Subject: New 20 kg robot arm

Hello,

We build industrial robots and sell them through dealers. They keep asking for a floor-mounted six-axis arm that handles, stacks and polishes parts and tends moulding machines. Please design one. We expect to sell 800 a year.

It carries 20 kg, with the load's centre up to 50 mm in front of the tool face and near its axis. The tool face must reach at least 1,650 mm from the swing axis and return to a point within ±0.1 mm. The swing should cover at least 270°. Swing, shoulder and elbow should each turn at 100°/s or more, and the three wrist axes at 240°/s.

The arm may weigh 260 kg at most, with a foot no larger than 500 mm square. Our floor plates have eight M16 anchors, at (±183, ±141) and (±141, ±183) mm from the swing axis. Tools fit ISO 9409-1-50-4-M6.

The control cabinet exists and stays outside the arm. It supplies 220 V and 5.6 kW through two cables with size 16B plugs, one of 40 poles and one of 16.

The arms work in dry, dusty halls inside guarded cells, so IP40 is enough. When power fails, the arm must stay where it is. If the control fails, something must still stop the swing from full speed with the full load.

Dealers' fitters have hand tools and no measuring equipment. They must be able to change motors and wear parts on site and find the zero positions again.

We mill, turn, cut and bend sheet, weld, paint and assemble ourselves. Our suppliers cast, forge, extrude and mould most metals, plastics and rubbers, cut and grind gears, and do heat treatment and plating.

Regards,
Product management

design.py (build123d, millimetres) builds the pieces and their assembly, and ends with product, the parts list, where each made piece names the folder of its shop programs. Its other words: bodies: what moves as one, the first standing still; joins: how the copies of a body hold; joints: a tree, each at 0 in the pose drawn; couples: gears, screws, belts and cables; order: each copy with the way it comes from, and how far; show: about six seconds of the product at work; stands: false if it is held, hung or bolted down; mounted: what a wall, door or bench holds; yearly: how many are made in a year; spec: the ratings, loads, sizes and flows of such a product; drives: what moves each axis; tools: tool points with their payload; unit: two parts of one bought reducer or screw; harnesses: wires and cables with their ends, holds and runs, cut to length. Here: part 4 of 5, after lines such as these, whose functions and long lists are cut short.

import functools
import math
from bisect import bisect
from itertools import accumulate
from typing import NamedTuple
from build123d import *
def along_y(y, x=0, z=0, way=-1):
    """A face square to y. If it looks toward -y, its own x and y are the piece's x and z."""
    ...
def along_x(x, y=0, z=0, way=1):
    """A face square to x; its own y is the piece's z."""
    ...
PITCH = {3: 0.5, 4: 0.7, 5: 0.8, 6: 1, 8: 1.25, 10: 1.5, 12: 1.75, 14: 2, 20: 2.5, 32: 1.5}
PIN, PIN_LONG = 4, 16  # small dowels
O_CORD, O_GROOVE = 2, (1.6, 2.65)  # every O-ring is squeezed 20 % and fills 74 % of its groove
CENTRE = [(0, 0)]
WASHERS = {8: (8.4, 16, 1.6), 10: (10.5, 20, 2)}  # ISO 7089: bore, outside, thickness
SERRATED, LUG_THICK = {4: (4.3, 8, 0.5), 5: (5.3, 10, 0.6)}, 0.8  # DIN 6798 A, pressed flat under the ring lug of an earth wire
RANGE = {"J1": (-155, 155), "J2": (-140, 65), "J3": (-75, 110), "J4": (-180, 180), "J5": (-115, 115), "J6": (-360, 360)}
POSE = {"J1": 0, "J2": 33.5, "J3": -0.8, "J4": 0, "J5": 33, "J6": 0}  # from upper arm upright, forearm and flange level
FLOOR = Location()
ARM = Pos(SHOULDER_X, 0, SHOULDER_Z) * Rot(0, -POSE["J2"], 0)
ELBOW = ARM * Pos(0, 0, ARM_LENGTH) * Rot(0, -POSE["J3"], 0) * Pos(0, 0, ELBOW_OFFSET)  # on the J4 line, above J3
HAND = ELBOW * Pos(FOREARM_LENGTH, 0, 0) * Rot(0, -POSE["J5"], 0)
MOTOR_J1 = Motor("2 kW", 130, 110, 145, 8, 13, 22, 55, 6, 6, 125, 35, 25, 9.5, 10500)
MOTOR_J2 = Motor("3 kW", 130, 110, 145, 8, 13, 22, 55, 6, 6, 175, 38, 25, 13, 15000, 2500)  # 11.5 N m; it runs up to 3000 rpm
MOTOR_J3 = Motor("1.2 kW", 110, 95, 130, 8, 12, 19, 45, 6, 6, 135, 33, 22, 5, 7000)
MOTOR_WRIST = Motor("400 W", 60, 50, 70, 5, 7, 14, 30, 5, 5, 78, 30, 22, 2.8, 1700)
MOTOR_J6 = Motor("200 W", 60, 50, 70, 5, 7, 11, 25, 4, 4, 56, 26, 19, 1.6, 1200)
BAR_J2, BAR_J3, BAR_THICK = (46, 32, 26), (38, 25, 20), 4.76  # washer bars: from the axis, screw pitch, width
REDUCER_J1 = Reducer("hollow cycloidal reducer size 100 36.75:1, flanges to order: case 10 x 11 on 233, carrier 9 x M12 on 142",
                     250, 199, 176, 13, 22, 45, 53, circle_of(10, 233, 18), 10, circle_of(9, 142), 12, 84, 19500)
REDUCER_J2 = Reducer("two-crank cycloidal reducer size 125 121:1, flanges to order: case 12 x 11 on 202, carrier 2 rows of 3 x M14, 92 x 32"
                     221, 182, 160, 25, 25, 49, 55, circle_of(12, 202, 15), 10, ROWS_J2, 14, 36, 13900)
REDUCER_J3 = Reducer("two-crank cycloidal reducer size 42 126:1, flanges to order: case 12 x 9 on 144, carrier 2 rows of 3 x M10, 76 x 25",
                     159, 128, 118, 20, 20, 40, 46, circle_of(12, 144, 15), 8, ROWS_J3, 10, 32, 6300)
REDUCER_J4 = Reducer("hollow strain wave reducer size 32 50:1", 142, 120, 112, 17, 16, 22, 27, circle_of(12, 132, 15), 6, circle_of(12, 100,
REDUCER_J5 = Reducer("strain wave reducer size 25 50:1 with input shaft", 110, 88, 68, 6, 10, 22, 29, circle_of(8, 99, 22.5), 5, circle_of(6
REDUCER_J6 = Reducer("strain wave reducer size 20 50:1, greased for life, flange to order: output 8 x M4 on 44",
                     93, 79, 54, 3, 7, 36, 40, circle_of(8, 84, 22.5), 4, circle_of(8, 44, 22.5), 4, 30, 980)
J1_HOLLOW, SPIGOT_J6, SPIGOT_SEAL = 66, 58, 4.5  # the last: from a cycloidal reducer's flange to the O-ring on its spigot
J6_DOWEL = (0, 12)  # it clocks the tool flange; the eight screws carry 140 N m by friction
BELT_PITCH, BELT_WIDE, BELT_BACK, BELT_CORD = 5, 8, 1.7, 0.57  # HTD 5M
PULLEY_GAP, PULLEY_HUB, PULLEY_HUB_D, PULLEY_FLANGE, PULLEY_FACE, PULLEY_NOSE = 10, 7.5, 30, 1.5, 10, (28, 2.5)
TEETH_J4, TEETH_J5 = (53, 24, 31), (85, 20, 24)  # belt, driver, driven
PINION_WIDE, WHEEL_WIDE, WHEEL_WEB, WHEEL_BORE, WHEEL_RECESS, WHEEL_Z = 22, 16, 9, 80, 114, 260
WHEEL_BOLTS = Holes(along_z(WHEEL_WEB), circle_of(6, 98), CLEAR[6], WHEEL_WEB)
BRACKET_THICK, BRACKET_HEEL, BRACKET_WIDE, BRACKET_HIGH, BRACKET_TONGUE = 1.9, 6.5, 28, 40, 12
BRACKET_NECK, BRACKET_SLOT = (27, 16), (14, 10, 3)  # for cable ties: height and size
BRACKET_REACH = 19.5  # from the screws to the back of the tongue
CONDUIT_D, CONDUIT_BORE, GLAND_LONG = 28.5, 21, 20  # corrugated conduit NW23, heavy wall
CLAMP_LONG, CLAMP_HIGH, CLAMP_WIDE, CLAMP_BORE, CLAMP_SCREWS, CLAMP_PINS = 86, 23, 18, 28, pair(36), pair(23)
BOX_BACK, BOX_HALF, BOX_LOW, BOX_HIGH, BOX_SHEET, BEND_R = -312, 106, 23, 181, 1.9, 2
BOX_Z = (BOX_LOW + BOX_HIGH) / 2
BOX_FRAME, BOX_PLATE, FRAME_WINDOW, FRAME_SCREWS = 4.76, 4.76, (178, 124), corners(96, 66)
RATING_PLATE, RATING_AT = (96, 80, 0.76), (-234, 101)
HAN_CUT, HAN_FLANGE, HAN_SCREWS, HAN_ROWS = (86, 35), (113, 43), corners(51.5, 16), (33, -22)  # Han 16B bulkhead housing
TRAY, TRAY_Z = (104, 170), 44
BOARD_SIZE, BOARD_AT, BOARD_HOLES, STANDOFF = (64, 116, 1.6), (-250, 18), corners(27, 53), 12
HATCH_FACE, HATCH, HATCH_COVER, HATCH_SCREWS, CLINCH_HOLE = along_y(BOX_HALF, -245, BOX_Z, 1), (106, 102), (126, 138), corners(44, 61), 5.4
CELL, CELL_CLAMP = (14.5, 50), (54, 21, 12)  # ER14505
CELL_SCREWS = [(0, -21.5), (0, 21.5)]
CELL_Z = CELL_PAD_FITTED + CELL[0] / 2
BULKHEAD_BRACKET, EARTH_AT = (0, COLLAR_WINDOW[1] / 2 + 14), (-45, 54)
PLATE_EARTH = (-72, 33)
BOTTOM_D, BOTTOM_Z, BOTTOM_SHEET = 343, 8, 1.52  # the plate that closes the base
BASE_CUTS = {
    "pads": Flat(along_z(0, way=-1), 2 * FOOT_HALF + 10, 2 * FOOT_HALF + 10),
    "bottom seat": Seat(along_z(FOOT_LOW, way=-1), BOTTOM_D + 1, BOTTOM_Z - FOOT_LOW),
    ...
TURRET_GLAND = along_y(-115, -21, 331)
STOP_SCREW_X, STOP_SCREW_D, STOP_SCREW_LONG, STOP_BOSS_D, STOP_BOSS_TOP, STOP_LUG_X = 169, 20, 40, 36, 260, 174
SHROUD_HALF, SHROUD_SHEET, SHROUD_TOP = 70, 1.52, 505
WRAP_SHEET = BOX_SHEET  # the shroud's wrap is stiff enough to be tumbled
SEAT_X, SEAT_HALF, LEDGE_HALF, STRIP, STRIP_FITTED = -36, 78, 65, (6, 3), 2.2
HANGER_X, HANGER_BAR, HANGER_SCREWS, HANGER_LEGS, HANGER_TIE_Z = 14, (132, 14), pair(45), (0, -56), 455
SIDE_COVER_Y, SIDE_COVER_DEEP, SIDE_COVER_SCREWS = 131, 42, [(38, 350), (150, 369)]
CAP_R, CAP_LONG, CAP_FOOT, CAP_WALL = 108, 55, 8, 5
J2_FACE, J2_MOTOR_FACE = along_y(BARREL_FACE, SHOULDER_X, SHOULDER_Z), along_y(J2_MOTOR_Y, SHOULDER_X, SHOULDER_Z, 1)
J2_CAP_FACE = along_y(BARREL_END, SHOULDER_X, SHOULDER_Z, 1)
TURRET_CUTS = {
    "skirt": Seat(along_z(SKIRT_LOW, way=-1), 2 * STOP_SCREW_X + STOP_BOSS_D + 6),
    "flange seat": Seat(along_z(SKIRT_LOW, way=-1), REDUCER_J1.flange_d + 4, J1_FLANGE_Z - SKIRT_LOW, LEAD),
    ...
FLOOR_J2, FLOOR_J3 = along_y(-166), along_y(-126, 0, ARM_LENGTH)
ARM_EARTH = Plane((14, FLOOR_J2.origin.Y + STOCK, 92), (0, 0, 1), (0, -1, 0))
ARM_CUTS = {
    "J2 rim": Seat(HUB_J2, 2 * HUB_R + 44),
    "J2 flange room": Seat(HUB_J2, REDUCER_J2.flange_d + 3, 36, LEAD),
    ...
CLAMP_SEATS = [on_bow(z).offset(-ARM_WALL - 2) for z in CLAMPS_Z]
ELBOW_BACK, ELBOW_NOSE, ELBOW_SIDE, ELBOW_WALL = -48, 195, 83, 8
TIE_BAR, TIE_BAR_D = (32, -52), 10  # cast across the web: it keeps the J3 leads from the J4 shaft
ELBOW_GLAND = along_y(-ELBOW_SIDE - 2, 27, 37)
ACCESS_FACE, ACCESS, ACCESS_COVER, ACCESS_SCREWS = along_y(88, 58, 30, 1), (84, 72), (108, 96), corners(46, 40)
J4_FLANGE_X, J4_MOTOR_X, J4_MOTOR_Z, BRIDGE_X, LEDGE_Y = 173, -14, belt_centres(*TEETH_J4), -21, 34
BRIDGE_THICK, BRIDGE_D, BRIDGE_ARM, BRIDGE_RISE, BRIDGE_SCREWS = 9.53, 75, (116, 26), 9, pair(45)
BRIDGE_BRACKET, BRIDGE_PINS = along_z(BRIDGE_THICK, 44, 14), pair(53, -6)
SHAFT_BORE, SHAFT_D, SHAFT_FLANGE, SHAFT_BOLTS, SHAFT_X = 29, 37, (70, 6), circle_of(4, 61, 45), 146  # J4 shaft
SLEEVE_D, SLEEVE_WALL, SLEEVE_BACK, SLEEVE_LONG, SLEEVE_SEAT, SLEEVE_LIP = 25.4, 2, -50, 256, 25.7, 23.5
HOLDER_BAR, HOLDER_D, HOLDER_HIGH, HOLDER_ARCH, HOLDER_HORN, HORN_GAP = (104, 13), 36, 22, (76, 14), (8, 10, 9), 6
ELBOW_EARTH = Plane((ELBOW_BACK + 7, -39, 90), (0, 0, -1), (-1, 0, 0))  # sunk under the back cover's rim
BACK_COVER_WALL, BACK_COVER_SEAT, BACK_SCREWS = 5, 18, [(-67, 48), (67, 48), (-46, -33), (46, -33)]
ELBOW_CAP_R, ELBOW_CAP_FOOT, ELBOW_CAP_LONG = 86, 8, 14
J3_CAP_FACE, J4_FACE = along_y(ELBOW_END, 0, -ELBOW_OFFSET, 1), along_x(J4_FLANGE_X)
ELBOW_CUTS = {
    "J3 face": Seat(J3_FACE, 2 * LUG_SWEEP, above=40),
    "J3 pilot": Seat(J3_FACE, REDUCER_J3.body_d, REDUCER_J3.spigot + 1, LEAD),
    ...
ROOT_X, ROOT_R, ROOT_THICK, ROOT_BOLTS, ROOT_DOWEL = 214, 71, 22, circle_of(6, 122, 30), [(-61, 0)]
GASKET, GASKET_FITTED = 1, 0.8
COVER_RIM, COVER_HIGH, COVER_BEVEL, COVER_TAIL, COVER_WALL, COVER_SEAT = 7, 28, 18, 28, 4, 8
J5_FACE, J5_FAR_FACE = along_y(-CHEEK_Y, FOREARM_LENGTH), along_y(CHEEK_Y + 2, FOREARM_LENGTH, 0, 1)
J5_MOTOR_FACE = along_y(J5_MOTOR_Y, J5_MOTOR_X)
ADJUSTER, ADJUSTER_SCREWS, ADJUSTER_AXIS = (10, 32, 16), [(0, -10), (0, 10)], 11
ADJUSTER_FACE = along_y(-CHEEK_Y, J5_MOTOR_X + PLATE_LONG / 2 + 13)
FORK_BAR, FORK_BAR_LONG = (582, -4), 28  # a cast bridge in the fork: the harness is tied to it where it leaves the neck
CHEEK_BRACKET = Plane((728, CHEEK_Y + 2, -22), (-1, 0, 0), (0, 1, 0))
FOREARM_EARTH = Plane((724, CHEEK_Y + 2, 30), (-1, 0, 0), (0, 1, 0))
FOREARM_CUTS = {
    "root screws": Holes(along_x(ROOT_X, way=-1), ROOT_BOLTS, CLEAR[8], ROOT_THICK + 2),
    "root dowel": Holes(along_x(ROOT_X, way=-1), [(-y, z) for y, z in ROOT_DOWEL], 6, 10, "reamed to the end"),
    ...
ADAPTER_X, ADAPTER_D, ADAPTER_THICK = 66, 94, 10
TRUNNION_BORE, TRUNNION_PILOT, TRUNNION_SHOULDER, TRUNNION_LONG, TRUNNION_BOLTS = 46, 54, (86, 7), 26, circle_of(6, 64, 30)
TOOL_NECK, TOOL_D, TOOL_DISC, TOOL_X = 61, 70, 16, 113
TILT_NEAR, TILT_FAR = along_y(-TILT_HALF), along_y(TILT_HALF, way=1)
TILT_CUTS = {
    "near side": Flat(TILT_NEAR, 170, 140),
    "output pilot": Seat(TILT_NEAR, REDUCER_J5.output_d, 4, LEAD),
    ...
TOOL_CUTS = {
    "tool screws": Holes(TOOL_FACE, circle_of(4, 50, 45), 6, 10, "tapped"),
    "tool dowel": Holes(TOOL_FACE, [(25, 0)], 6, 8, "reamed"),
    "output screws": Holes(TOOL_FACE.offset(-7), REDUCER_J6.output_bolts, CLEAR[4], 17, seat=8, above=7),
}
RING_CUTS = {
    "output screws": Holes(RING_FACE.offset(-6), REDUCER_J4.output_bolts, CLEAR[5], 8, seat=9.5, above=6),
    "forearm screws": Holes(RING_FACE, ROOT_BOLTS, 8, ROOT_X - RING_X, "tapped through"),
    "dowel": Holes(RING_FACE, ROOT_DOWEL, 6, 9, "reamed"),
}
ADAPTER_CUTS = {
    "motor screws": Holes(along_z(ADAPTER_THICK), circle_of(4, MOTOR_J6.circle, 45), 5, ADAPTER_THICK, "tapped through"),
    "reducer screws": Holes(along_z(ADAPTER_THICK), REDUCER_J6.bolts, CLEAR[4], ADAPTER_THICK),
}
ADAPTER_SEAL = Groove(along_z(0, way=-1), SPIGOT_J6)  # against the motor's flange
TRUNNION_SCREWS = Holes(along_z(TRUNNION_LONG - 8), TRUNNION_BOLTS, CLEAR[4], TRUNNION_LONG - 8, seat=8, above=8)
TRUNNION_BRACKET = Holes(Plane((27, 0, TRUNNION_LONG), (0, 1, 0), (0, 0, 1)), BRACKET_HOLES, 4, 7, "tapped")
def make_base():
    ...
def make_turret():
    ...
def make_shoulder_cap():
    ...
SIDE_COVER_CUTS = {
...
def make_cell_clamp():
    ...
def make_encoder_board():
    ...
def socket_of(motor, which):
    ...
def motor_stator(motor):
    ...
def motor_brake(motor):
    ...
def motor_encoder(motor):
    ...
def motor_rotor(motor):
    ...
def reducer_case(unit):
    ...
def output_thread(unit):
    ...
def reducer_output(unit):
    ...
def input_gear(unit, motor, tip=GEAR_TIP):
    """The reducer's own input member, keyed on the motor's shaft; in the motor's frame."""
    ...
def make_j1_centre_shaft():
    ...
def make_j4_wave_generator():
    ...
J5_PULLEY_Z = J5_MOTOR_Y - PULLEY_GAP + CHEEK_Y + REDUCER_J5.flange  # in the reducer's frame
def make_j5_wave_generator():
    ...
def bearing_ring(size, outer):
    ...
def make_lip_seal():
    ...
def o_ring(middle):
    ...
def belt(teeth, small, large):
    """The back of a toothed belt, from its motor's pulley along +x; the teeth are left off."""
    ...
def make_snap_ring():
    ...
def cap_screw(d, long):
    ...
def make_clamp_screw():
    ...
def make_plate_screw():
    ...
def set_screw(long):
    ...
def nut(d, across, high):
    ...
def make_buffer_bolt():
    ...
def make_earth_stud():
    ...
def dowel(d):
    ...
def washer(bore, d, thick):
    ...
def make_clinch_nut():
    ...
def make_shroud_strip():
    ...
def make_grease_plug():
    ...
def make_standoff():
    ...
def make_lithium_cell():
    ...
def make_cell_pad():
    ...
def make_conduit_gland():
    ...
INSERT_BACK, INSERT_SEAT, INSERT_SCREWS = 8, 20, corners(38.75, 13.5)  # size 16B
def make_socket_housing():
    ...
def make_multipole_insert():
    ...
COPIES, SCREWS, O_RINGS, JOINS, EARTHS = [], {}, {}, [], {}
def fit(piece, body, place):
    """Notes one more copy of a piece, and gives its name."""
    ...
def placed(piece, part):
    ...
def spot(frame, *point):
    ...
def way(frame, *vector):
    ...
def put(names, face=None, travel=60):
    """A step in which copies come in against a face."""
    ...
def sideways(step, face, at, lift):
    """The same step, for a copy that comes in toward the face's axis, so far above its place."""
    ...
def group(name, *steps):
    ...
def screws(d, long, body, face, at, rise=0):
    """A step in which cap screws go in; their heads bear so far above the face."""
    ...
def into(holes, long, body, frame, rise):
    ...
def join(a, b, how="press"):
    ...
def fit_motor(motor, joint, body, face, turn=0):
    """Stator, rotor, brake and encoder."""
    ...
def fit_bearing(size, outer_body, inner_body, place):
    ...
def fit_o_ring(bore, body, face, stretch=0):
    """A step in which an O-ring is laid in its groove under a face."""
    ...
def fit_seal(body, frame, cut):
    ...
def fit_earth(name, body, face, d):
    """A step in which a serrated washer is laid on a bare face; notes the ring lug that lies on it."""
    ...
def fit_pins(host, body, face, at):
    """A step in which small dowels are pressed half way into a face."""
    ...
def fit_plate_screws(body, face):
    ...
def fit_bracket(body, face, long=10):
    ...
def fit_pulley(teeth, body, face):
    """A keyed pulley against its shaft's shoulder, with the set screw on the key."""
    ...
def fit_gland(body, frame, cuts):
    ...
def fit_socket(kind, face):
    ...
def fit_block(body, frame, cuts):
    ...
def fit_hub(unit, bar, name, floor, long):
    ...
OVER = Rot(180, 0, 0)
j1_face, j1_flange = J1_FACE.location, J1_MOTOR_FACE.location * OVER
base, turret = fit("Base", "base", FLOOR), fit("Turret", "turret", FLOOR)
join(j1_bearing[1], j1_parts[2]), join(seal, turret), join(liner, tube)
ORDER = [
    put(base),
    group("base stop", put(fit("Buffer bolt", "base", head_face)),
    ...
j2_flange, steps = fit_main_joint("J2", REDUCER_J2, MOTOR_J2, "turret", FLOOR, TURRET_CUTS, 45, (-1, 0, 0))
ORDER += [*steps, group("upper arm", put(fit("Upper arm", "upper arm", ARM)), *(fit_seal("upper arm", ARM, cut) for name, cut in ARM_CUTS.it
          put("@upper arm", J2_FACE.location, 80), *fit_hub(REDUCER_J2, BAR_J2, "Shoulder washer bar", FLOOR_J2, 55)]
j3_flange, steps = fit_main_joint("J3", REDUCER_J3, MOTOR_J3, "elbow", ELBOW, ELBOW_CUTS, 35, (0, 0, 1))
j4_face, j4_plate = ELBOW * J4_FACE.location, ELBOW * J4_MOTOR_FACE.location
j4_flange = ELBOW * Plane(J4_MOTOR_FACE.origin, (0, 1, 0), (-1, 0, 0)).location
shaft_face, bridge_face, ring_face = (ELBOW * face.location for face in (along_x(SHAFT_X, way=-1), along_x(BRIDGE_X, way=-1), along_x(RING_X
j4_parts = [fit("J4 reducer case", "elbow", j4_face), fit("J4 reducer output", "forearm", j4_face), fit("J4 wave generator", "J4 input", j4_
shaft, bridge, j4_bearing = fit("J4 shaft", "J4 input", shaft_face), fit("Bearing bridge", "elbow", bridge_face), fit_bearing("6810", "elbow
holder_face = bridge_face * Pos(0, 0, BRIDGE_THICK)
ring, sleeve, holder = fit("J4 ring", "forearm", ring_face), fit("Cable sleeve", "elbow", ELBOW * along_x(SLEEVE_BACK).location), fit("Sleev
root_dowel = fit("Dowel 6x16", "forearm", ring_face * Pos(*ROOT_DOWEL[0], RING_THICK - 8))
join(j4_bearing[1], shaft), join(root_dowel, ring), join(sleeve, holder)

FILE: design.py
ORDER += [
    group("elbow", put(fit("Elbow housing", "elbow", ELBOW)), *steps,
          group("J4 motor", put(fit_motor(MOTOR_WRIST, "J4", "elbow", j4_flange)), put(fit("Motor plate", "elbow", j4_plate), j4_plate),
                screws(5, 16, "elbow", j4_flange * OVER, PLATE_CUTS["motor screws"].at, MOTOR_WRIST.flange), *fit_pulley(TEETH_J4[1], "J4 rotor", j4_flange * Pos(0, 0, PULLEY_GAP))),
          put("@J4 motor", j4_plate, 190), fit_plate_screws("elbow", j4_plate),
          group("J4 shaft", put(shaft), put(j4_bearing, bridge_face, 30)),
          group("J4 reducer", put(j4_parts), put("@J4 shaft", shaft_face),
                *(sideways(screws(4, 12, "J4 input", shaft_face, [p], SHAFT_FLANGE[1]), shaft_face, p, 14) for p in SHAFT_BOLTS)),
          put("@J4 reducer", j4_face, 260), into(ELBOW_CUTS["J4 screws"], 30, "elbow", ELBOW, REDUCER_J4.flange),
          fit_pins("Elbow housing-1", "elbow", bridge_face, BRIDGE_PINS), put(bridge, bridge_face),
          # an endless belt: it is slipped on with the motor slid in, and the motor is then drawn back in its slots and locked
          {"put": [fit("J4 belt", "elbow", j4_plate * Pos(0, 0, BELT_X + 1))], "in_place": "wound"}, *fit_bracket("elbow", bridge_face * BRIDGE_BRACKET.location),
          group("cable sleeve", put(holder), put(sleeve, ring_face, 30)), put("@cable sleeve", bridge_face, SLEEVE_LONG + 25),
          into(ELBOW_CUTS["bridge screws"], 40, "elbow", ELBOW, BRIDGE_THICK + HOLDER_HIGH),
          put(ring, ring_face), screws(5, 16, "forearm", ring_face * RING_CUTS["output screws"].on.location, REDUCER_J4.output_bolts),
          put(root_dowel, ring_face, 20)),
    put("@elbow", J2_CAP_FACE.location, 80), *fit_hub(REDUCER_J3, BAR_J3, "Elbow washer bar", FLOOR_J3, 45),
]

# ---- the forearm with J5 and J6
j5_face, j5_plate, far_face = ELBOW * J5_FACE.offset(REDUCER_J5.flange).location * OVER, ELBOW * J5_MOTOR_FACE.location, HAND * TILT_FAR.location
j5_flange, adjuster_face = j5_plate * Rot(0, 0, 180), ELBOW * ADJUSTER_FACE.location
tension_face = adjuster_face * ADJUSTER_CUTS["tension screw"].on.location
adapter_face, tool_face = HAND * along_x(ADAPTER_X).location, HAND * along_x(TOOL_X).location
j6_face = adapter_face * Pos(0, 0, ADAPTER_THICK)
forearm, trunnion = fit("Forearm", "forearm", ELBOW), fit("Trunnion", "hand", far_face)
j5_parts = [fit("J5 reducer case", "forearm", j5_face), fit("J5 reducer output", "hand", j5_face * Rot(0, 0, -POSE["J5"])), fit("J5 wave generator", "J5 input", j5_face)]
j5_bearing = fit_bearing("6816", "forearm", "hand", far_face * Pos(0, 0, TRUNNION_SHOULDER[1]))
trunnion_top = far_face * TRUNNION_BRACKET.on.location
snap_ring = fit("Snap ring", "hand", far_face * Pos(0, 0, GROOVE_Z))
join(j5_bearing[1], trunnion), join(snap_ring, trunnion, "snap")
ORDER += [
    group("forearm", put(forearm), put(fit("Tilt housing", "hand", HAND), ring_face, 150),
          group("J5 reducer", put(j5_parts), *fit_pulley(TEETH_J5[2], "J5 input", j5_face * Pos(0, 0, J5_PULLEY_Z) * OVER)),
          put("@J5 reducer", j5_plate), into(FOREARM_CUTS["J5 screws"], 20, "forearm", ELBOW, REDUCER_J5.flange),
          screws(6, 16, "hand", far_face, REDUCER_J5.output_bolts, -TILT_CUTS["trunnion bore"].depth),
          put(trunnion, far_face), into(TILT_CUTS["trunnion screws"], 25, "hand", HAND, TRUNNION_SCREWS.depth), put(j5_bearing, far_face), put(snap_ring, far_face, 30),
          *fit_bracket("forearm", ELBOW * CHEEK_BRACKET.location),
          put(fit("Cable bracket", "hand", trunnion_top * Pos(0, 0, BRACKET_THICK) * Rot(0, 180, 0)), far_face), into(TRUNNION_BRACKET, 8, "hand", far_face, BRACKET_THICK),
          group("J5 motor", put(fit_motor(MOTOR_WRIST, "J5", "forearm", j5_flange)), put(fit("Motor plate", "forearm", j5_plate), j5_plate),
                screws(5, 16, "forearm", j5_flange * OVER, PLATE_CUTS["motor screws"].at, MOTOR_WRIST.flange), *fit_pulley(TEETH_J5[1], "J5 rotor", j5_flange * Pos(0, 0, PULLEY_GAP))),
          put("@J5 motor", j5_plate, 160), fit_plate_screws("forearm", j5_plate),
          group("adjuster", put(fit("Belt adjuster", "forearm", adjuster_face)), put(fit("Lock nut M4", "forearm", tension_face), tension_face, 10),
                screws(4, 25, "forearm", tension_face, CENTRE, 7)),
          put("@adjuster", adjuster_face), into(FOREARM_CUTS["adjuster screws"], 25, "forearm", ELBOW, ADJUSTER[2]),
          {"put": [fit("J5 belt", "forearm", j5_plate * Pos(0, 0, BELT_X + 1))], "in_place": "wound"},  # endless: slipped on slack, then tensioned by the adjuster
          group("J6 adapter", put(fit("J6 adapter", "hand", adapter_face)), fit_seal("hand", adapter_face, ADAPTER_SEAL)),
          group("J6 motor", put(fit_motor(MOTOR_J6, "J6", "hand", adapter_face)), put("@J6 adapter", adapter_face),
                screws(5, 16, "hand", adapter_face * OVER, ADAPTER_CUTS["motor screws"].at, MOTOR_J6.flange),
                put(fit("J6 wave generator", "J6 rotor", adapter_face), adapter_face), screws(4, 12, "J6 rotor", adapter_face, CENTRE, MOTOR_J6.shaft_long + 4)),
          put("@J6 motor", adapter_face, 130), fit_o_ring(SPIGOT_J6 - 2 * O_CORD, "hand", j6_face * Pos(0, 0, -REDUCER_J6.spigot)),
          put([fit("J6 reducer case", "hand", j6_face), fit("J6 reducer output", "flange", j6_face)], j6_face),
          into(TILT_CUTS["J6 screws"], 25, "hand", HAND, ADAPTER_THICK + REDUCER_J6.flange),
          fit_pins("J6 reducer output-1", "flange", j6_face * Pos(0, 0, REDUCER_J6.output), [J6_DOWEL]),
          put(fit("Tool flange", "flange", tool_face), tool_face), screws(4, 25, "flange", tool_face * TOOL_CUTS["output screws"].on.location, REDUCER_J6.output_bolts)),
    put("@forearm", ring_face),
    *(sideways(put(fit("Washer M8", "forearm", ring_face * Pos(*p, RING_THICK + ROOT_THICK))), ring_face, p, 3) for p in ROOT_BOLTS),
    *(sideways(screws(8, 35, "forearm", ring_face, [p], RING_THICK + ROOT_THICK + WASHERS[8][2]), ring_face, p, 40) for p in ROOT_BOLTS),
    *fit_gland("turret", FLOOR, TURRET_CUTS), *fit_gland("elbow", ELBOW, ELBOW_CUTS), *fit_block("turret", FLOOR, TURRET_CUTS), *fit_block("elbow", ELBOW, ELBOW_CUTS),
]

# ---- the connector box; its seams are TIG welded
collar_face, back_face, hatch_face = BASE_CUTS["box screws"].on.location, along_x(BOX_BACK, 0, BOX_Z, -1).location, HATCH_FACE.location
hood, floor_plate = fit("Box hood", "base", FLOOR), fit("Box floor", "base", Pos(0, 0, BOX_LOW))
bulkhead, frame = fit("Box bulkhead", "base", collar_face), fit("Box frame", "base", back_face * Pos(0, 0, -BOX_FRAME))
connector_plate, tray = fit("Connector plate", "base", back_face), fit("Board tray", "base", Pos(0, 0, TRAY_Z))
standoffs = [fit("Standoff M3", "base", Pos(x, y, TRAY_Z)) for x, y in BOARD_STUDS]
rating_face = along_y(-BOX_HALF, *RATING_AT).location
rating_plate = fit("Rating plate", "base", rating_face)
JOINS += [[piece, hood, "weld"] for piece in (floor_plate, bulkhead, frame)] + [[stud, tray, "press"] for stud in standoffs]
hatch_nuts = [fit("Clinch nut M4", "base", hatch_face * Pos(x, y, -BOX_SHEET) * OVER) for x, y in HATCH_SCREWS]
battery_cover, cell_face = fit("Battery cover", "base", hatch_face), hatch_face * OVER
cells = [fit("Lithium cell", "base", cell_face * along_x(-CELL[1] / 2, y, CELL_Z).location) for y in (-CELL_STEP, CELL_STEP)]
cell_pad, cell_clamp = fit("Cell pad", "base", cell_face), fit("Cell clamp", "base", cell_face * along_x(-CELL_CLAMP[2] / 2).location)
JOINS += [[rating_plate, hood, "glue"], [cell_pad, battery_cover, "glue"], [tray, connector_plate, "weld"], *([nut, hood, "press"] for nut in hatch_nuts)]
socket_faces = [back_face * Pos(0, row, BOX_PLATE) for row in HAN_ROWS]
stud_face = back_face * Pos(*PLATE_EARTH) * OVER * Rot(0, 0, -60)
earth_stud = fit("Earth stud", "base", stud_face * Pos(0, 0, -BOX_PLATE))
join(earth_stud, connector_plate)
# body: the face under the lug, and the screw
EARTH_POINTS = {"base": (BASE_CUTS["earth screw"].on.offset(BOX_FRAME).location, 5, 16), "turret": (TURRET_CUTS["earth screw"].on.location, 5, 12),
                "upper arm": (ARM * ARM_EARTH.location, 5, 12), "elbow": (ELBOW * ELBOW_EARTH.location, 4, 10), "forearm": (ELBOW * FOREARM_EARTH.location, 4, 8)}
ORDER += [
    group("box", put(hood), put(hatch_nuts, cell_face, 10), put(bulkhead, FLOOR * OVER, 170), put(frame, back_face), put(floor_plate, FLOOR * OVER), put(rating_plate, rating_face, 20)),
    put("@box", collar_face, 120), into(BASE_CUTS["box screws"], 14, "base", FLOOR, BOX_FRAME),
    *fit_bracket("base", collar_face * Pos(*BULKHEAD_BRACKET, BOX_FRAME) * Rot(0, 0, 180), 6),
    *(fit_earth(f"{body} earth", body, face, d) for body, (face, d, _) in EARTH_POINTS.items()),
    # here the motor harness is laid, and its lugs are screwed down while the box is open
    *(screws(d, long, body, face, CENTRE, SERRATED[d][2] + LUG_THICK) for body, (face, d, long) in EARTH_POINTS.items()),
    group("connector plate", put(connector_plate), put(earth_stud, back_face, 20), put(tray, along_x(0).location), put(standoffs, FLOOR * OVER, 20),
          put(fit("Encoder board", "base", Pos(*BOARD_AT, TRAY_Z + STANDOFF)), FLOOR), screws(3, 8, "base", FLOOR, BOARD_STUDS, TRAY_Z + STANDOFF + BOARD_SIZE[2]),
          *fit_socket("Power", socket_faces[0]), *fit_socket("Signal", socket_faces[1]),
          fit_earth("stud", "base", stud_face, 5), put(fit("Earth nut", "base", stud_face * Pos(0, 0, SERRATED[5][2] + LUG_THICK)), stud_face, 15)),
    put("@connector plate", back_face, 140), screws(4, 10, "base", back_face, FRAME_SCREWS, BOX_PLATE),
]

# ---- once the harness lies: each clamp is pinned together round the conduit in the open recess, slid along it into the arm, and drawn shut by its screws
CLAMP_CENTRES = [ARM * seat.offset(-CLAMP_HIGH).location for seat in CLAMP_SEATS]
for centre, name, out in zip(CLAMP_CENTRES, ("lower clamp", "upper clamp"), (-75, 85)):
    saddle, yoke = (fit(piece, "upper arm", centre * Rot(turn, 0, 0) * Pos(0, 0, -CLAMP_WIDE / 2)) for piece, turn in (("Clamp saddle", 90), ("Clamp yoke", -90)))
    ORDER += [group(name, put(saddle), fit_pins(saddle, "upper arm", centre * OVER, CLAMP_PINS), put(yoke, centre * OVER, 20)),
              {"put": [f"@{name}"], "path": [way(centre, 0, out, 0), way(centre, 0, 0, 90)]},
              put([fit("Clamp screw", "upper arm", ARM * ARM_CUTS[f"{name} screws"].on.location * Pos(p)) for p in CLAMP_SCREWS], centre, 70)]

# ---- the covers
strips = [fit("Shroud strip", "turret", along_y(y).location) for y in (-LEDGE_HALF - 0.3, LEDGE_HALF + 0.3 + STRIP[0])]
wrap = fit("Shroud wrap", "turret", FLOOR)
sides = [fit("Shroud side", "turret", along_y(y).location) for y in (SHROUD_SHEET - SHROUD_HALF, SHROUD_HALF)]
JOINS += [[side, wrap, "weld"] for side in sides] + [[strip, turret, "glue"] for strip in strips]
side_face, bottom_face = along_y(SIDE_COVER_Y, way=1).location, BASE_CUTS["bottom screws"].on.location
ORDER += [
    put(fit("Bottom plate", "base", bottom_face), bottom_face), into(BASE_CUTS["bottom screws"], 8, "base", FLOOR, BOTTOM_SHEET),
    group("battery cover", put(battery_cover), put(cell_pad, cell_face), put(cells, cell_face), put(cell_clamp, cell_face), screws(3, 25, "base", cell_face, CELL_SCREWS, CELL_CLAMP[1])),
    put("@battery cover", hatch_face), screws(4, 8, "base", hatch_face, HATCH_SCREWS, FLOOR_THICK),
    put(fit("Access cover", "elbow", ELBOW * ACCESS_FACE.location), J2_CAP_FACE.location), into(ELBOW_CUTS["access screws"], 8, "elbow", ELBOW, BOX_SHEET),
    put(strips, FLOOR, 220), group("shroud", put(wrap), put(sides[0], J2_FACE.location), put(sides[1], J2_CAP_FACE.location)), put("@shroud", FLOOR, 330),
    *(into(TURRET_CUTS[name], 10, "turret", FLOOR, WRAP_SHEET) for name in ("shroud top screws", "shroud back screws")),
    put(fit("Shoulder cap", "turret", J2_CAP_FACE.location), J2_CAP_FACE.location), into(TURRET_CUTS["cap screws"], 20, "turret", FLOOR, CAP_FOOT),
    put(fit("Side cover", "turret", side_face), side_face), into(TURRET_CUTS["side screws"], 45, "turret", FLOOR, SIDE_COVER_CUTS["screws"].depth),
    put(fit("Elbow cap", "elbow", ELBOW * J3_CAP_FACE.location), J2_CAP_FACE.location), into(ELBOW_CUTS["cap screws"], 16, "elbow", ELBOW, ELBOW_CAP_FOOT),
    put(fit("Back cover", "elbow", ELBOW * Pos(ELBOW_BACK, 0, 0) * Rot(0, 0, 180)), bridge_face), into(ELBOW_CUTS["back screws"], 25, "elbow", ELBOW, BACK_COVER_SEAT),
]
for side in ("near", "far"):
    rim = ELBOW * FOREARM_CUTS[f"{side} cover screws"].on.location
    ORDER += [put(fit("Wrist gasket", "forearm", rim), rim, 40), put(fit("Wrist cover", "forearm", rim * Pos(0, 0, GASKET_FITTED)), rim),
              into(FOREARM_CUTS[f"{side} cover screws"], 16, "forearm", ELBOW, GASKET_FITTED + COVER_SEAT)]

# ================================================================ wiring
# The controller stands in a cabinet of its own, with the fuses, the drives, the brake outputs and the stop circuit that cuts them. It reaches the robot by two plugs:
#   Power insert: six servo drives, three phases of 220 V each (J1 9.5 A, J2 13 A, J3 5 A, J4 and J5 2.8 A, J6 1.6 A); six brake outputs, 24 V 0.3 to 0.9 A; earth.
#                 Six fine-stranded cores run to each motor's power socket, loose in a braid, so that they bear the twist of J1.
#                 The insert's leading earth contact is strapped to a stud on the connector plate. Earth cores of their own go to each motor, to base and box,
#                 and to turret, upper arm, elbow and forearm; the upper arm's lug has a barrel for two. The tilt housing is earthed by the J6 motor's bare flange.
#   Signal insert: 5 V 0.6 A and six RS-485 pairs, to the encoder board. The board adds 3.6 V from two cells in parallel, each behind a diode,
#                  with 100 ohms against a short. Its lamp is read with the battery cover off.
#                  One screened cable of three pairs runs from the board to each motor's encoder socket. Its drain wire has pin 7 at both ends;
#                  the board takes the screens to the earthed box by two standoffs, and on to the cabinet's cable by pin 15.
#   J6 is reached by a short lead, which is plugged in the fork and tied on both sides of J5: six loose power cores, two twisted pairs for the encoder's supplies,
#   and a miniature screened twisted pair for its data, whose drain wire carries the screen on from pin 7 to pin 7.
#   The lengths that twist in J1 and J4 are greased, and touch only acetal.
ENCODER_NETS = {joint: ["+5V", "GND", f"{joint}_A", f"{joint}_B", "VBAT", "GND", "SCREEN"] for joint in RANGE}
TRUNK_NETS = ["+5V", "GND", *(net for nets in ENCODER_NETS.values() for net in nets[2:4]), "SCREEN"]
CELL_NETS = [["CELL1", "GND"], ["CELL2", "GND"]]
# motor, its copy and place, the power plug, and the section of the power cable's cores
WIRED = {"J1": (MOTOR_J1, 1, j1_flange, "Mega-Fit 2x3", 2.5), "J2": (MOTOR_J2, 1, j2_flange, "Mega-Fit 2x3", 2.5), "J3": (MOTOR_J3, 1, j3_flange, "Mini-Fit 2x3", 0.75),
         "J4": (MOTOR_WRIST, 1, j4_flange, "Micro-Fit 2x3", 0.34), "J5": (MOTOR_WRIST, 2, j5_flange, "Micro-Fit 2x3", 0.34), "J6": (MOTOR_J6, 1, adapter_face, "Micro-Fit 2x3", 0.34)}


def end_at(face, **more):
    return {"at": spot(face, 0, 0, 0), "out": way(face), "row": way(face, 1, 0, 0), **more}


def hold_at(frame, at, along, **more):
    return {"at": spot(frame, *at), "along": way(frame, *along), **more}


INLINE = {"power": ELBOW * along_x(682, 84, 10, -1).location, "encoder": ELBOW * along_x(682, 84, -8, -1).location}
ends, power_wires, cables, wrist_ends, wrist_wires, wrist_cables = {}, [], [], {}, [], []
for k, (joint, (motor, copy, flange, plug, section_mm2)) in enumerate(WIRED.items()):
    for which, by in (("power", plug), ("encoder", "Nano-Fit 2x4")):
        end = f"{joint} {which}"
        ends[end] = end_at(flange * socket_of(motor, which).location, on=f"Motor {motor.name} brake-{copy}", by=by, keyed="axis number on the plug")
        if joint == "J6":
            wrist_ends.update({end: ends[end], which: end_at(INLINE[which] * OVER, body="forearm", by=by, mates=f"Motors.{end}")})
            ends[end] = end_at(INLINE[which], body="forearm", by=by, mates=f"Wrist.{which}")
    ends[f"{joint} board"] = {"board": "Encoder board-1", "ref": joint, "keyed": "axis number on plug and board", "after": "@connector plate"}  # plugged through the hatch
    brake_amps = 0.9 if motor.frame > 60 else 0.3
    power = [(f"{joint}_U", "brown", motor.amps), (f"{joint}_V", "black", motor.amps), (f"{joint}_W", "grey", motor.amps), ("PE", "green-yellow", 0),
             (f"{joint}_BRAKE+", "red", brake_amps), (f"{joint}_BRAKE-", "blue", brake_amps)]
    signal = list(zip(ENCODER_NETS[joint], ("red", "black", "blue", "violet", "orange", "brown", "grey"), (0.1, 0.1, 0.02, 0.02, 0.001, 0.001, 0)))
    power_wires += [[net, f"power.{6 * k + pin}", f"{joint} power.{pin}", f"{section_mm2} mm2 {colour} PTFE flex 600 V", amps] for pin, (net, colour, amps) in enumerate(power, 1)]
    cores = [[net, str(pin), str(pin), colour, amps] for pin, (net, colour, amps) in enumerate(signal, 1)]
    cables += [{"kind": "7x0.14 screened twisted-pair robot cable", "from": f"{joint} board", "to": f"{joint} encoder", "cores": cores}]
    if joint == "J6":
        wrist_wires += [[net, f"power.{pin}", f"J6 power.{pin}", f"{section_mm2} mm2 {colour} PTFE flex 600 V", amps] for pin, (net, colour, amps) in enumerate(power, 1)]
        wrist_cables += [{"kind": f"{kind} twisted-pair PTFE robot cable 600 V", "d": across, "from": "encoder", "to": "J6 encoder", "cores": some}
                         for kind, across, some in (("2x0.14", 1.8, cores[:2]), ("3x0.14 screened", 2.5, cores[2:4] + cores[6:]), ("2x0.14", 1.8, cores[4:6]))]
earth_wires = [["PE", start, f"{body} earth.1", f"{mm2} mm2 green-yellow PTFE flex 600 V"] for start, body, mm2 in (
    ("power.40", "base", 2.5), ("power.39", "turret", 2.5), ("power.38", "upper arm", 1), ("upper arm earth.1", "elbow", 1), ("power.37", "forearm", 1))]
power_back, signal_back = (face * Pos(0, 0, -INSERT_BACK) * OVER for face in socket_faces)


def braided(*via):
    return {"via": list(via), "cover": "braid"}


def to_motor(joint, start, lengths, *points):
    power, encoder = ([start, length, *points, f"{joint} {which}"] for which, length in zip(("power", "encoder"), lengths))
    return braided(*power), encoder


# The motor harness is threaded from the box outward through the finished arm, with all covers off; its small plugs pass the tube, the glands and the sleeve
HARNESSES = [
    {"name": "Motors", "after": EARTHS["forearm earth"]["on"],
     "ends": {**ends, "power": end_at(power_back, on="Socket housing-1", drawn="Power insert-1", by="heavy-duty 40", amps=16),
              **{f"{body} earth": EARTHS[f"{body} earth"] for body in EARTH_POINTS}},
     "holds": {"box": hold_at(FLOOR, (-210, 0, 123), (1, 0, 0), tie="Cable bracket-4"),
               "turret": hold_at(FLOOR, (0, HANGER_LEGS[0], HANGER_TIE_Z), (0, 0, 1), tie="Cable hanger-1"),
               "hanger": hold_at(FLOOR, (1.5, HANGER_LEGS[1] - 2, HANGER_TIE_Z), (0, 0, -1), tie="Cable hanger-1"),
               "lower gland": hold_at(TURRET_GLAND.location, (0, 0, 28), (0, 0, 1), by="Conduit gland-1"),
               "lower clamp": hold_at(CLAMP_CENTRES[0], (0, 0, 0), (0, 1, 0), by="Clamp yoke-1", after="@lower clamp"),
               "upper clamp": hold_at(CLAMP_CENTRES[1], (0, 0, 0), (0, 1, 0), by="Clamp yoke-2", after="@upper clamp"),
               "upper gland": hold_at(ELBOW * ELBOW_GLAND.location, (0, 0, 28), (0, 0, 1), by="Conduit gland-2"),
               "web": hold_at(ELBOW, (TIE_BAR[0] - 10, 8, TIE_BAR[1]), (0, 1, 0), tie="Elbow housing-1"),
               "elbow": hold_at(ELBOW, (-56, -49, 40), (1, 0, 0), tie="Cable bracket-1"),
               "sleeve": hold_at(holder_face, (0, 0, HOLDER_HIGH + HOLDER_HORN[2] / 2), (0, 0, -1), tie=holder),
               "forearm": hold_at(ELBOW, (FORK_BAR[0], FORK_BAR[1] + 11.5, 0), (1, 0, 0), tie=forearm)},
     "runs": [braided("power", 170, [-262, -45, 135], "box"), ["power", 215, [-250, -40, 165], "base earth"],
              *([f"{joint} board", long, "box"] for joint, long in zip(RANGE, (105, 95, 95, 105, 120, 150))),
              braided("box", 665, [-120, 0, 80], [-45, 0, 28], [0, 0, 80], [0, 0, 290], "turret"),
              *to_motor("J2", "turret", (230, 240), [-4, 30, 490], [30, 52, 458], [90, 80, 480]),
              ["turret", 280, [5, 25, 478], [45, 45, 420], [90, 95, 355], [105, 135, 351], "turret earth"],
              braided("turret", 98, [0, -29, 486], "hanger"), *to_motor("J1", "hanger", (145, 170), [-20, -38, 385]),
              braided("hanger", 225, [2, -36, 375], [-10, -72, 334], "lower gland"),
              {"via": ["lower gland", 480, [-10, -225, 350], spot(ARM, -20, -255, 50), "lower clamp"], "cover": f"conduit {CONDUIT_BORE}"},
              {"via": ["lower clamp", 430, spot(ARM, 0, -222, 365), "upper clamp"], "cover": f"conduit {CONDUIT_BORE}"},
              ["lower clamp", 130, spot(ARM, 10, -190, 178), spot(ARM, 14, -180, 140), "upper arm earth"],
              {"via": ["upper clamp", 415, spot(ARM, 0, -195, 760), spot(ELBOW, 22, -200, 10), "upper gland"], "cover": f"conduit {CONDUIT_BORE}"},
              braided("upper gland", 165, spot(ELBOW, 26, -45, 5), "web"),
              braided("web", 215, spot(ELBOW, 22, 60, -76), spot(ELBOW, -40, 125, -92), "J3 power"), ["web", 195, spot(ELBOW, 28, 60, -78), spot(ELBOW, 46, 125, -98), "J3 encoder"],
              *to_motor("J4", "web", (170, 200), spot(ELBOW, 50, 62, 5)),
              braided("upper gland", 125, "elbow"), ["elbow", 60, spot(ELBOW, -68, -45, 58), "elbow earth"],
              braided("elbow", 111, spot(ELBOW, -94, -24, 20), "sleeve"), braided("sleeve", 642, spot(ELBOW, 220, 0, 0), "forearm"),
              *to_motor("J5", "forearm", (55, 53)), *to_motor("J6", "forearm", (135, 135), spot(ELBOW, 620, 48, 0)),
              ["forearm", 170, spot(ELBOW, 625, 55, 20), spot(ELBOW, 680, 72, 28), "forearm earth"]],
     "wires": power_wires + earth_wires,
     "cables": cables},
    {"name": "Wrist", "after": "@connector plate", "ends": wrist_ends, "wires": wrist_wires, "cables": wrist_cables,
     "holds": {"cheek": hold_at(ELBOW * CHEEK_BRACKET.location, (0, BRACKET_REACH + 3.5, BRACKET_NECK[0]), (-1, 0, 0), tie="Cable bracket-2"),
               "trunnion": hold_at(trunnion_top, (3, BRACKET_REACH + 3.5, -19), (0, 0, -1), tie="Cable bracket-3")},
     "runs": [*({"via": via, "cover": "twisted"} for which, tail in zip(INLINE, (26, 22)) for via in ([which, 44, "cheek"], ["trunnion", tail, f"J6 {which}"])),
              braided("cheek", 135, spot(ELBOW, 795, 96, 0), "trunnion")]},
    {"name": "Earth strap", "after": EARTHS["stud"]["on"],
     "ends": {"contact": end_at(power_back * Pos(-33, 0), on="Power insert-1", by="ferrule"), "stud": EARTHS["stud"]},
     "runs": [["contact", 55, "stud"]], "wires": [["PE", "contact.1", "stud.1", "2.5 mm2 green-yellow PTFE flex 600 V"]]},
    {"name": "Signals", "after": "Signal insert-1",
     "ends": {"signal": end_at(signal_back, on="Socket housing-2", drawn="Signal insert-1", by="heavy-duty 16", amps=16), "board": {"board": "Encoder board-1", "ref": "J7"}},
     "runs": [{"via": ["signal", 95, "board"], "cover": "twisted"}],
     "wires": [[net, f"signal.{pin}", f"board.{pin}", f"AWG24 {colour}", 0.6 if pin < 3 else 0.02]
               for pin, (net, colour) in enumerate(zip(TRUNK_NETS, ["red", "black"] + 6 * ["blue", "violet"] + ["grey"]), 1)]},
    *({"name": f"Cell {k}", "after": "@connector plate",
       "ends": {"cell": {"on": cell, "by": "lead", "at": spot(cell_face, CELL[1] / 2, y, CELL_Z), "out": [1, 0, 0], "row": [0, 1, 0], "pitch": 3},
                "board": {"board": "Encoder board-1", "ref": f"J{7 + k}", "keyed": "either cell suits either socket"}},
       "runs": [["cell", 190, [-200, 75, 150], "board"]],
       "wires": [[net, f"cell.{pin}", f"board.{pin}", f"AWG26 {colour}", 0.01] for pin, (net, colour) in enumerate(zip(nets, ("red", "black")), 1)]}
      for k, (cell, nets, y) in enumerate(zip(cells, CELL_NETS, (-CELL_STEP, CELL_STEP)), 1)),
]

if __name__ == "__main__":
    assembly = Compound(children=[
        *placed("Base", make_base()),  # Base
        *placed("Turret", make_turret()),  # Turret
        *placed("Upper arm", make_upper_arm()),  # Upper arm
        *placed("Elbow housing", make_elbow_housing()),  # Elbow housing
        *placed("Forearm", make_forearm()),  # Forearm
        *placed("Tilt housing", make_tilt_housing()),  # Tilt housing
        *placed("Wrist cover", make_wrist_cover()),  # Wrist cover
        *placed("Shoulder cap", make_shoulder_cap()),  # Shoulder cap
        *placed("Side cover", make_side_cover()),  # Side cover
        *placed("Elbow cap", make_elbow_cap()),  # Elbow cap
        *placed("Back cover", make_back_cover()),  # Back cover
        *placed("Box hood", make_box_hood()),  # Box hood
        *placed("Box floor", make_box_floor()),  # Box floor
        *placed("Board tray", make_board_tray()),  # Board tray
        *placed("Battery cover", make_battery_cover()),  # Battery cover
        *placed("Access cover", make_access_cover()),  # Access cover
        *placed("Box bulkhead", make_box_bulkhead()),  # Box bulkhead
        *placed("Box frame", make_box_frame()),  # Box frame
        *placed("Connector plate", make_connector_plate()),  # Connector plate
        *placed("Rating plate", make_rating_plate()),  # Rating plate
        *placed("Shroud wrap", make_shroud_wrap()),  # Shroud wrap
        *placed("Shroud side", make_shroud_side()),  # Shroud side
        *placed("Cable bracket", make_cable_bracket()),  # Cable bracket
        *placed("Cable hanger", make_cable_hanger()),  # Cable hanger
        *placed("Shoulder washer bar", make_shoulder_washer_bar()),  # Shoulder washer bar
        *placed("Elbow washer bar", make_elbow_washer_bar()),  # Elbow washer bar
        *placed("End washer", make_end_washer()),  # End washer
        *placed("Wrist gasket", make_wrist_gasket()),  # Wrist gasket
        *placed("Cable tube", make_cable_tube()),  # Cable tube
        *placed("Tube liner", make_tube_liner()),  # Tube liner
        *placed("Pinion", make_pinion()),  # Pinion
        *placed("Centre wheel", make_centre_wheel()),  # Centre wheel
        *placed("Bottom plate", make_bottom_plate()),  # Bottom plate
        *placed("Gland plate", make_gland_plate()),  # Gland plate
        *placed("J4 ring", make_j4_ring()),  # J4 ring
        *placed("J4 shaft", make_j4_shaft()),  # J4 shaft
        *placed("Cable sleeve", make_cable_sleeve()),  # Cable sleeve
        *placed("Sleeve holder", make_sleeve_holder()),  # Sleeve holder
        *placed("Pulley 20T", make_pulley_20t()),  # Pulley 20T
        *placed("Pulley 24T", make_pulley_24t()),  # Pulley 24T
        *placed("Pulley flange", make_pulley_flange()),  # Pulley flange
        *placed("Trunnion", make_trunnion()),  # Trunnion
        *placed("J6 adapter", make_j6_adapter()),  # J6 adapter
        *placed("Tool flange", make_tool_flange()),  # Tool flange
        *placed("Stop block", make_stop_block()),  # Stop block
        *placed("Base stop", make_base_stop()),  # Base stop
        *placed("Stop buffer", make_stop_buffer()),  # Stop buffer
        *placed("Base buffer", make_base_buffer()),  # Base buffer
        *placed("Motor plate", make_motor_plate()),  # Motor plate
        *placed("Bearing bridge", make_bearing_bridge()),  # Bearing bridge
        *placed("Belt adjuster", make_belt_adjuster()),  # Belt adjuster
        *placed("Clamp saddle", make_clamp_saddle()),  # Clamp saddle
        *placed("Clamp yoke", make_clamp_yoke()),  # Clamp yoke
        *placed("Cell clamp", make_cell_clamp()),  # Cell clamp
        *placed("Encoder board", make_encoder_board()),  # Encoder board
        *placed("Motor 2 kW stator", motor_stator(MOTOR_J1)),  # Motor 2 kW stator
        *placed("Motor 2 kW rotor", motor_rotor(MOTOR_J1)),  # Motor 2 kW rotor
        *placed("Motor 2 kW brake", motor_brake(MOTOR_J1)),  # Motor 2 kW brake
        *placed("Motor 2 kW encoder", motor_encoder(MOTOR_J1)),  # Motor 2 kW encoder
        *placed("Motor 3 kW stator", motor_stator(MOTOR_J2)),  # Motor 3 kW stator
        *placed("Motor 3 kW rotor", motor_rotor(MOTOR_J2)),  # Motor 3 kW rotor
        *placed("Motor 3 kW brake", motor_brake(MOTOR_J2)),  # Motor 3 kW brake
        *placed("Motor 3 kW encoder", motor_encoder(MOTOR_J2)),  # Motor 3 kW encoder
        *placed("Motor 1.2 kW stator", motor_stator(MOTOR_J3)),  # Motor 1.2 kW stator
        *placed("Motor 1.2 kW rotor", motor_rotor(MOTOR_J3)),  # Motor 1.2 kW rotor
        *placed("Motor 1.2 kW brake", motor_brake(MOTOR_J3)),  # Motor 1.2 kW brake
        *placed("Motor 1.2 kW encoder", motor_encoder(MOTOR_J3)),  # Motor 1.2 kW encoder
        *placed("Motor 400 W stator", motor_stator(MOTOR_WRIST)),  # Motor 400 W stator
        *placed("Motor 400 W rotor", motor_rotor(MOTOR_WRIST)),  # Motor 400 W rotor
        *placed("Motor 400 W brake", motor_brake(MOTOR_WRIST)),  # Motor 400 W brake
        *placed("Motor 400 W encoder", motor_encoder(MOTOR_WRIST)),  # Motor 400 W encoder
        *placed("Motor 200 W stator", motor_stator(MOTOR_J6)),  # Motor 200 W stator
        *placed("Motor 200 W rotor", motor_rotor(MOTOR_J6)),  # Motor 200 W rotor
        *placed("Motor 200 W brake", motor_brake(MOTOR_J6)),  # Motor 200 W brake
        *placed("Motor 200 W encoder", motor_encoder(MOTOR_J6)),  # Motor 200 W encoder
        *placed("J1 reducer case", reducer_case(REDUCER_J1)),  # J1 reducer case
        *placed("J1 reducer carrier", reducer_output(REDUCER_J1)),  # J1 reducer carrier
        *placed("J1 centre shaft", make_j1_centre_shaft()),  # J1 centre shaft
        *placed("J2 reducer case", reducer_case(REDUCER_J2)),  # J2 reducer case
        *placed("J2 reducer carrier", reducer_output(REDUCER_J2)),  # J2 reducer carrier
        *placed("J2 input gear", input_gear(REDUCER_J2, MOTOR_J2)),  # J2 input gear
        *placed("J3 reducer case", reducer_case(REDUCER_J3)),  # J3 reducer case
        *placed("J3 reducer carrier", reducer_output(REDUCER_J3)),  # J3 reducer carrier
        *placed("J3 input gear", input_gear(REDUCER_J3, MOTOR_J3)),  # J3 input gear
        *placed("J4 reducer case", reducer_case(REDUCER_J4)),  # J4 reducer case
        *placed("J4 reducer output", reducer_output(REDUCER_J4)),  # J4 reducer output
        *placed("J4 wave generator", make_j4_wave_generator()),  # J4 wave generator
        *placed("J5 reducer case", reducer_case(REDUCER_J5)),  # J5 reducer case
        *placed("J5 reducer output", reducer_output(REDUCER_J5)),  # J5 reducer output
        *placed("J5 wave generator", make_j5_wave_generator()),  # J5 wave generator
        *placed("J6 reducer case", reducer_case(REDUCER_J6)),  # J6 reducer case
        *placed("J6 reducer output", reducer_output(REDUCER_J6)),  # J6 reducer output
        *placed("J6 wave generator", input_gear(REDUCER_J6, MOTOR_J6, 4)),  # J6 wave generator
        *placed("Bearing 6815 outer ring", bearing_ring("6815", True)),  # Bearing 6815 outer ring
        *placed("Bearing 6815 inner ring", bearing_ring("6815", False)),  # Bearing 6815 inner ring
        *placed("Bearing 6810 outer ring", bearing_ring("6810", True)),  # Bearing 6810 outer ring
        *placed("Bearing 6810 inner ring", bearing_ring("6810", False)),  # Bearing 6810 inner ring
        *placed("Bearing 6816 outer ring", bearing_ring("6816", True)),  # Bearing 6816 outer ring
        *placed("Bearing 6816 inner ring", bearing_ring("6816", False)),  # Bearing 6816 inner ring
        *placed("J1 O-ring", o_ring(REDUCER_J1.body_d - O_GROOVE[0])),  # J1 O-ring
        *placed("J2 O-ring", o_ring(REDUCER_J2.body_d - O_GROOVE[0])),  # J2 O-ring
        *placed("J3 O-ring", o_ring(REDUCER_J3.body_d - O_GROOVE[0])),  # J3 O-ring
        *placed("O-ring 64x2", o_ring(O_RINGS["O-ring 64x2"])),  # O-ring 64x2
        *placed("O-ring 110x2", o_ring(O_RINGS["O-ring 110x2"])),  # O-ring 110x2
        *placed("O-ring 72x2", o_ring(O_RINGS["O-ring 72x2"])),  # O-ring 72x2
        *placed("O-ring 60x2", o_ring(O_RINGS["O-ring 60x2"])),  # O-ring 60x2
        *placed("O-ring 95x2", o_ring(O_RINGS["O-ring 95x2"])),  # O-ring 95x2
        *placed("O-ring 54x2", o_ring(O_RINGS["O-ring 54x2"])),  # O-ring 54x2
        *placed("O-ring 152x2", o_ring(O_RINGS["O-ring 152x2"])),  # O-ring 152x2
        *placed("O-ring 168x2", o_ring(O_RINGS["O-ring 168x2"])),  # O-ring 168x2
        *placed("J4 belt", belt(*TEETH_J4)),  # J4 belt
        *placed("J5 belt", belt(*TEETH_J5)),  # J5 belt
        *placed("Socket housing", make_socket_housing()),  # Socket housing
        *placed("Power insert", make_multipole_insert()),  # Power insert
        *placed("Signal insert", make_multipole_insert()),  # Signal insert
        *placed("Set screw M4x6", set_screw(6)),  # Set screw M4x6
        *placed("Lock nut M4", nut(4, 7, 3.2)),  # Lock nut M4
        *placed("Earth nut", nut(5, 8, 4.7)),  # Earth nut
        *placed("Thin nut M10", nut(10, 16, 5)),  # Thin nut M10
        *placed("Buffer bolt", make_buffer_bolt()),  # Buffer bolt
        *placed("Earth stud", make_earth_stud()),  # Earth stud
        *placed("Dowel 6x16", dowel(6)),  # Dowel 6x16
        *placed("Dowel 4x16", dowel(PIN)),  # Dowel 4x16
        *placed("Washer M8", washer(*WASHERS[8])),  # Washer M8
        *placed("Washer M10", washer(*WASHERS[10])),  # Washer M10
        *placed("Serrated washer M4", washer(*SERRATED[4])),  # Serrated washer M4
        *placed("Serrated washer M5", washer(*SERRATED[5])),  # Serrated washer M5
        *placed("Clinch nut M4", make_clinch_nut()),  # Clinch nut M4
        *placed("Shroud strip", make_shroud_strip()),  # Shroud strip
        *placed("Stop screw", cap_screw(STOP_SCREW_D, STOP_SCREW_LONG)),  # Stop screw
        *placed("Clamp screw", make_clamp_screw()),  # Clamp screw
        *placed("Plate screw", make_plate_screw()),  # Plate screw
        *placed("Standoff M3", make_standoff()),  # Standoff M3
        *placed("Lip seal", make_lip_seal()),  # Lip seal
        *placed("Snap ring", make_snap_ring()),  # Snap ring
        *placed("Grease plug", make_grease_plug()),  # Grease plug
        *placed("Conduit gland", make_conduit_gland()),  # Conduit gland
        *placed("Cell pad", make_cell_pad()),  # Cell pad
        *placed("Lithium cell", make_lithium_cell()),  # Lithium cell
        *placed("Screw M3x8", cap_screw(3, 8)),  # Screw M3x8
        *placed("Screw M3x25", cap_screw(3, 25)),  # Screw M3x25
        *placed("Screw M4x6", cap_screw(4, 6)),  # Screw M4x6
        *placed("Screw M4x8", cap_screw(4, 8)),  # Screw M4x8
        *placed("Screw M4x10", cap_screw(4, 10)),  # Screw M4x10
        *placed("Screw M4x12", cap_screw(4, 12)),  # Screw M4x12
        *placed("Screw M4x16", cap_screw(4, 16)),  # Screw M4x16
        *placed("Screw M4x25", cap_screw(4, 25)),  # Screw M4x25
        *placed("Screw M5x10", cap_screw(5, 10)),  # Screw M5x10
        *placed("Screw M5x12", cap_screw(5, 12)),  # Screw M5x12
        *placed("Screw M5x16", cap_screw(5, 16)),  # Screw M5x16
        *placed("Screw M5x20", cap_screw(5, 20)),  # Screw M5x20
        *placed("Screw M5x40", cap_screw(5, 40)),  # Screw M5x40
        *placed("Screw M5x45", cap_screw(5, 45)),  # Screw M5x45
        *placed("Screw M6x14", cap_screw(6, 14)),  # Screw M6x14
        *placed("Screw M6x16", cap_screw(6, 16)),  # Screw M6x16
        *placed("Screw M6x30", cap_screw(6, 30)),  # Screw M6x30
        *placed("Screw M6x45", cap_screw(6, 45)),  # Screw M6x45
        *placed("Screw M8x25", cap_screw(8, 25)),  # Screw M8x25
        *placed("Screw M8x35", cap_screw(8, 35)),  # Screw M8x35
        *placed("Screw M10x25", cap_screw(10, 25)),  # Screw M10x25
        *placed("Screw M10x40", cap_screw(10, 40)),  # Screw M10x40
        *placed("Screw M10x45", cap_screw(10, 45)),  # Screw M10x45
        *placed("Screw M12x45", cap_screw(12, 45)),  # Screw M12x45
        *placed("Screw M14x55", cap_screw(14, 55)),  # Screw M14x55
    ])


# ================================================================ product
ORANGE, BLACK, BLACKENED = "#f2610e paint", "#222320 paint", "blackened steel"
CAST_ALUMINIUM, ALUMINIUM, SHEET, PLATE, STEEL, GEAR_STEEL = "aluminium A356", "aluminium 6061-T6", "steel DC01", "mild steel S235", "steel C45", "case-hardening steel 16MnCr5"
# The foundry heat-treats the five links of A356 to T6 before they are machined. The buffers of J2 and J3 are polyurethane of 95 Shore A
MADE = {
    "Base": ("ductile iron", BLACK), "Turret": (CAST_ALUMINIUM, ORANGE), "Upper arm": (CAST_ALUMINIUM, ORANGE), "Elbow housing": (CAST_ALUMINIUM, ORANGE),
    "Forearm": (CAST_ALUMINIUM, ORANGE), "Tilt housing": (CAST_ALUMINIUM, ORANGE), "Wrist cover": (CAST_ALUMINIUM, ORANGE),
    "Shoulder cap": (CAST_ALUMINIUM, BLACK), "Side cover": (CAST_ALUMINIUM, BLACK), "Elbow cap": (CAST_ALUMINIUM, BLACK), "Back cover": (CAST_ALUMINIUM, "#77737c paint"),
    "Box hood": (SHEET, BLACK), "Box floor": (PLATE, BLACK), "Board tray": (PLATE, BLACK), "Box bulkhead": (PLATE, BLACK), "Box frame": (PLATE, BLACK), "Connector plate": (PLATE, BLACK),
    "Rating plate": ("aluminium 5052-H32", ORANGE), "Shroud wrap": (SHEET, BLACK), "Shroud side": (SHEET, BLACK), "Cable bracket": (SHEET, "zinc steel"),
    "Cable hanger": (PLATE, "zinc steel"), "Battery cover": (PLATE, BLACK), "Access cover": (SHEET, ORANGE), "Stop buffer": ("TPU", "black rubber"), "Base buffer": (PLATE, "zinc steel"),
    "Shoulder washer bar": (STEEL, BLACKENED), "Elbow washer bar": (STEEL, BLACKENED), "End washer": (STEEL, BLACKENED), "Wrist gasket": ("rubber NBR", "black rubber"),
    "Cable tube": (STEEL, BLACKENED), "Pinion": (GEAR_STEEL, "steel"), "Centre wheel": (GEAR_STEEL, "steel"), "Bottom plate": (SHEET, "zinc steel"),
    "Gland plate": (ALUMINIUM, BLACK), "J4 ring": (STEEL, BLACKENED), "J4 shaft": ("aluminium 7075-T6", "aluminium"), "Cable sleeve": ("acetal (POM)", "white plastic"),
    "Pulley 20T": (ALUMINIUM, "aluminium"), "Pulley 24T": (ALUMINIUM, "aluminium"), "Pulley flange": (ALUMINIUM, "aluminium"),
    "Trunnion": (STEEL, BLACKENED), "J6 adapter": (STEEL, BLACKENED), "Tool flange": (STEEL, BLACKENED),
    "Stop block": (STEEL, BLACKENED), "Base stop": (STEEL, BLACKENED), "Motor plate": (ALUMINIUM, "aluminium"), "Bearing bridge": (ALUMINIUM, "aluminium"),
    "Belt adjuster": (ALUMINIUM, "aluminium"), "Clamp saddle": (ALUMINIUM, "aluminium"), "Clamp yoke": (ALUMINIUM, "aluminium"),
    "Cell clamp": ("acetal (POM)", "black plastic"), "Encoder board": ("FR4", "green plastic"), "Tube liner": ("acetal (POM)", "white plastic"), "Sleeve holder": (ALUMINIUM, "aluminium"),
}


def thread(d, at, top, bottom, male=False, fine=0):
    return [{"male": male, "d": d, "pitch": fine or PITCH[d], "from": [x, y, top], "to": [x, y, bottom]} for x, y in at]


def bought(name, finish, grams, threads=(), **more):
    return {"bought": name, "finish": finish, "grams": round(grams), **({"threads": threads} if threads else {}), **more}


def motor_pieces(motor):
    name = f"AC servo motor {motor.name} 220 V {motor.amps} A {motor.rpm} rpm, {motor.frame} frame, with shaft seal, 24 V brake and 17-bit absolute encoder"
    end = thread(motor.end_screw, CENTRE, motor.shaft_long, motor.shaft_long - 3 * motor.end_screw)
    shares = {"stator": (0.57, "dark grey paint", ()), "rotor": (0.23, "steel", end), "brake": (0.16, "aluminium", ()), "encoder": (0.04, "black plastic", ())}
    return {f"Motor {motor.name} {part}": bought(name, finish, share * motor.grams, threads) for part, (share, finish, threads) in shares.items()}


def reducer_pieces(joint, unit, output, inner, grams, threads=(), finish="steel"):
    face = thread(unit.output_bolt, unit.output_bolts, unit.output, unit.output - output_thread(unit))
    return {f"{joint} reducer case": bought(unit.name, finish, unit.grams - sum(grams)), f"{joint} reducer {output}": bought(unit.name, finish, grams[0], face),
            f"{joint} {inner}": bought(unit.name, "steel", grams[1], threads)}


BOUGHT = {
    **{name: piece for motor in (MOTOR_J1, MOTOR_J2, MOTOR_J3, MOTOR_WRIST, MOTOR_J6) for name, piece in motor_pieces(motor).items()},
    **reducer_pieces("J1", REDUCER_J1, "carrier", "centre shaft", (9000, 1500), thread(6, WHEEL_BOLTS.at, WHEEL_Z, WHEEL_Z - 10)),

    **reducer_pieces("J2", REDUCER_J2, "carrier", "input gear", (7800, 300)), **reducer_pieces("J3", REDUCER_J3, "carrier", "input gear", (3700, 200)),
    **reducer_pieces("J4", REDUCER_J4, "output", "wave generator", (1900, 450), thread(4, SHAFT_BOLTS, SHAFT_X - J4_FLANGE_X, SHAFT_X - J4_FLANGE_X + 9)),
    **reducer_pieces("J5", REDUCER_J5, "output", "wave generator", (600, 120)), **reducer_pieces("J6", REDUCER_J6, "output", "wave generator", (280, 70), finish=BLACKENED),
    **{f"Bearing {size} {ring} ring": bought(f"ball bearing {size}-2RS", "steel", grams) for size, grams in (("6815", 75), ("6810", 26), ("6816", 78)) for ring in ("outer", "inner")},
    **{f"{joint} O-ring": bought(f"O-ring NBR {unit.body_d - 4}x{O_CORD}", "black rubber", 2, material="rubber NBR")
       for joint, unit in (("J1", REDUCER_J1), ("J2", REDUCER_J2), ("J3", REDUCER_J3))},
    **{name: bought(f"{name} NBR", "black rubber", 1, material="rubber NBR") for name in O_RINGS},
    **{f"{joint} belt": bought(f"toothed belt HTD {teeth[0] * BELT_PITCH}-5M-{BELT_WIDE}", "black rubber", teeth[0] / 6, material="rubber CR") for joint, teeth in (("J4", TEETH_J4), ("J5", TEETH_J5))},
    "Socket housing": bought("heavy-duty bulkhead housing size 16B", "grey paint", 130, thread(3, INSERT_SCREWS, INSERT_SEAT, INSERT_SEAT - 8)),
    "Power insert": bought("heavy-duty connector insert size 16B, 40 poles 16 A 500 V", "grey plastic", 110),
    "Signal insert": bought("heavy-duty connector insert size 16B, 16 poles", "grey plastic", 90),
    **{name: {"bought": f"ISO4762 M{d}x{long}", "finish": "zinc steel"} for name, (d, long) in SCREWS.items()},
    "Set screw M4x6": {"bought": "ISO4026 M4x6"}, "Lock nut M4": {"bought": "ISO4032 M4"}, "Dowel 6x16": {"bought": "ISO2338 6x16"},
    "Dowel 4x16": {"bought": "ISO2338 4x16"}, "Washer M8": {"bought": "ISO7089 M8"}, "Clinch nut M4": {"bought": "CLINCH M4"},
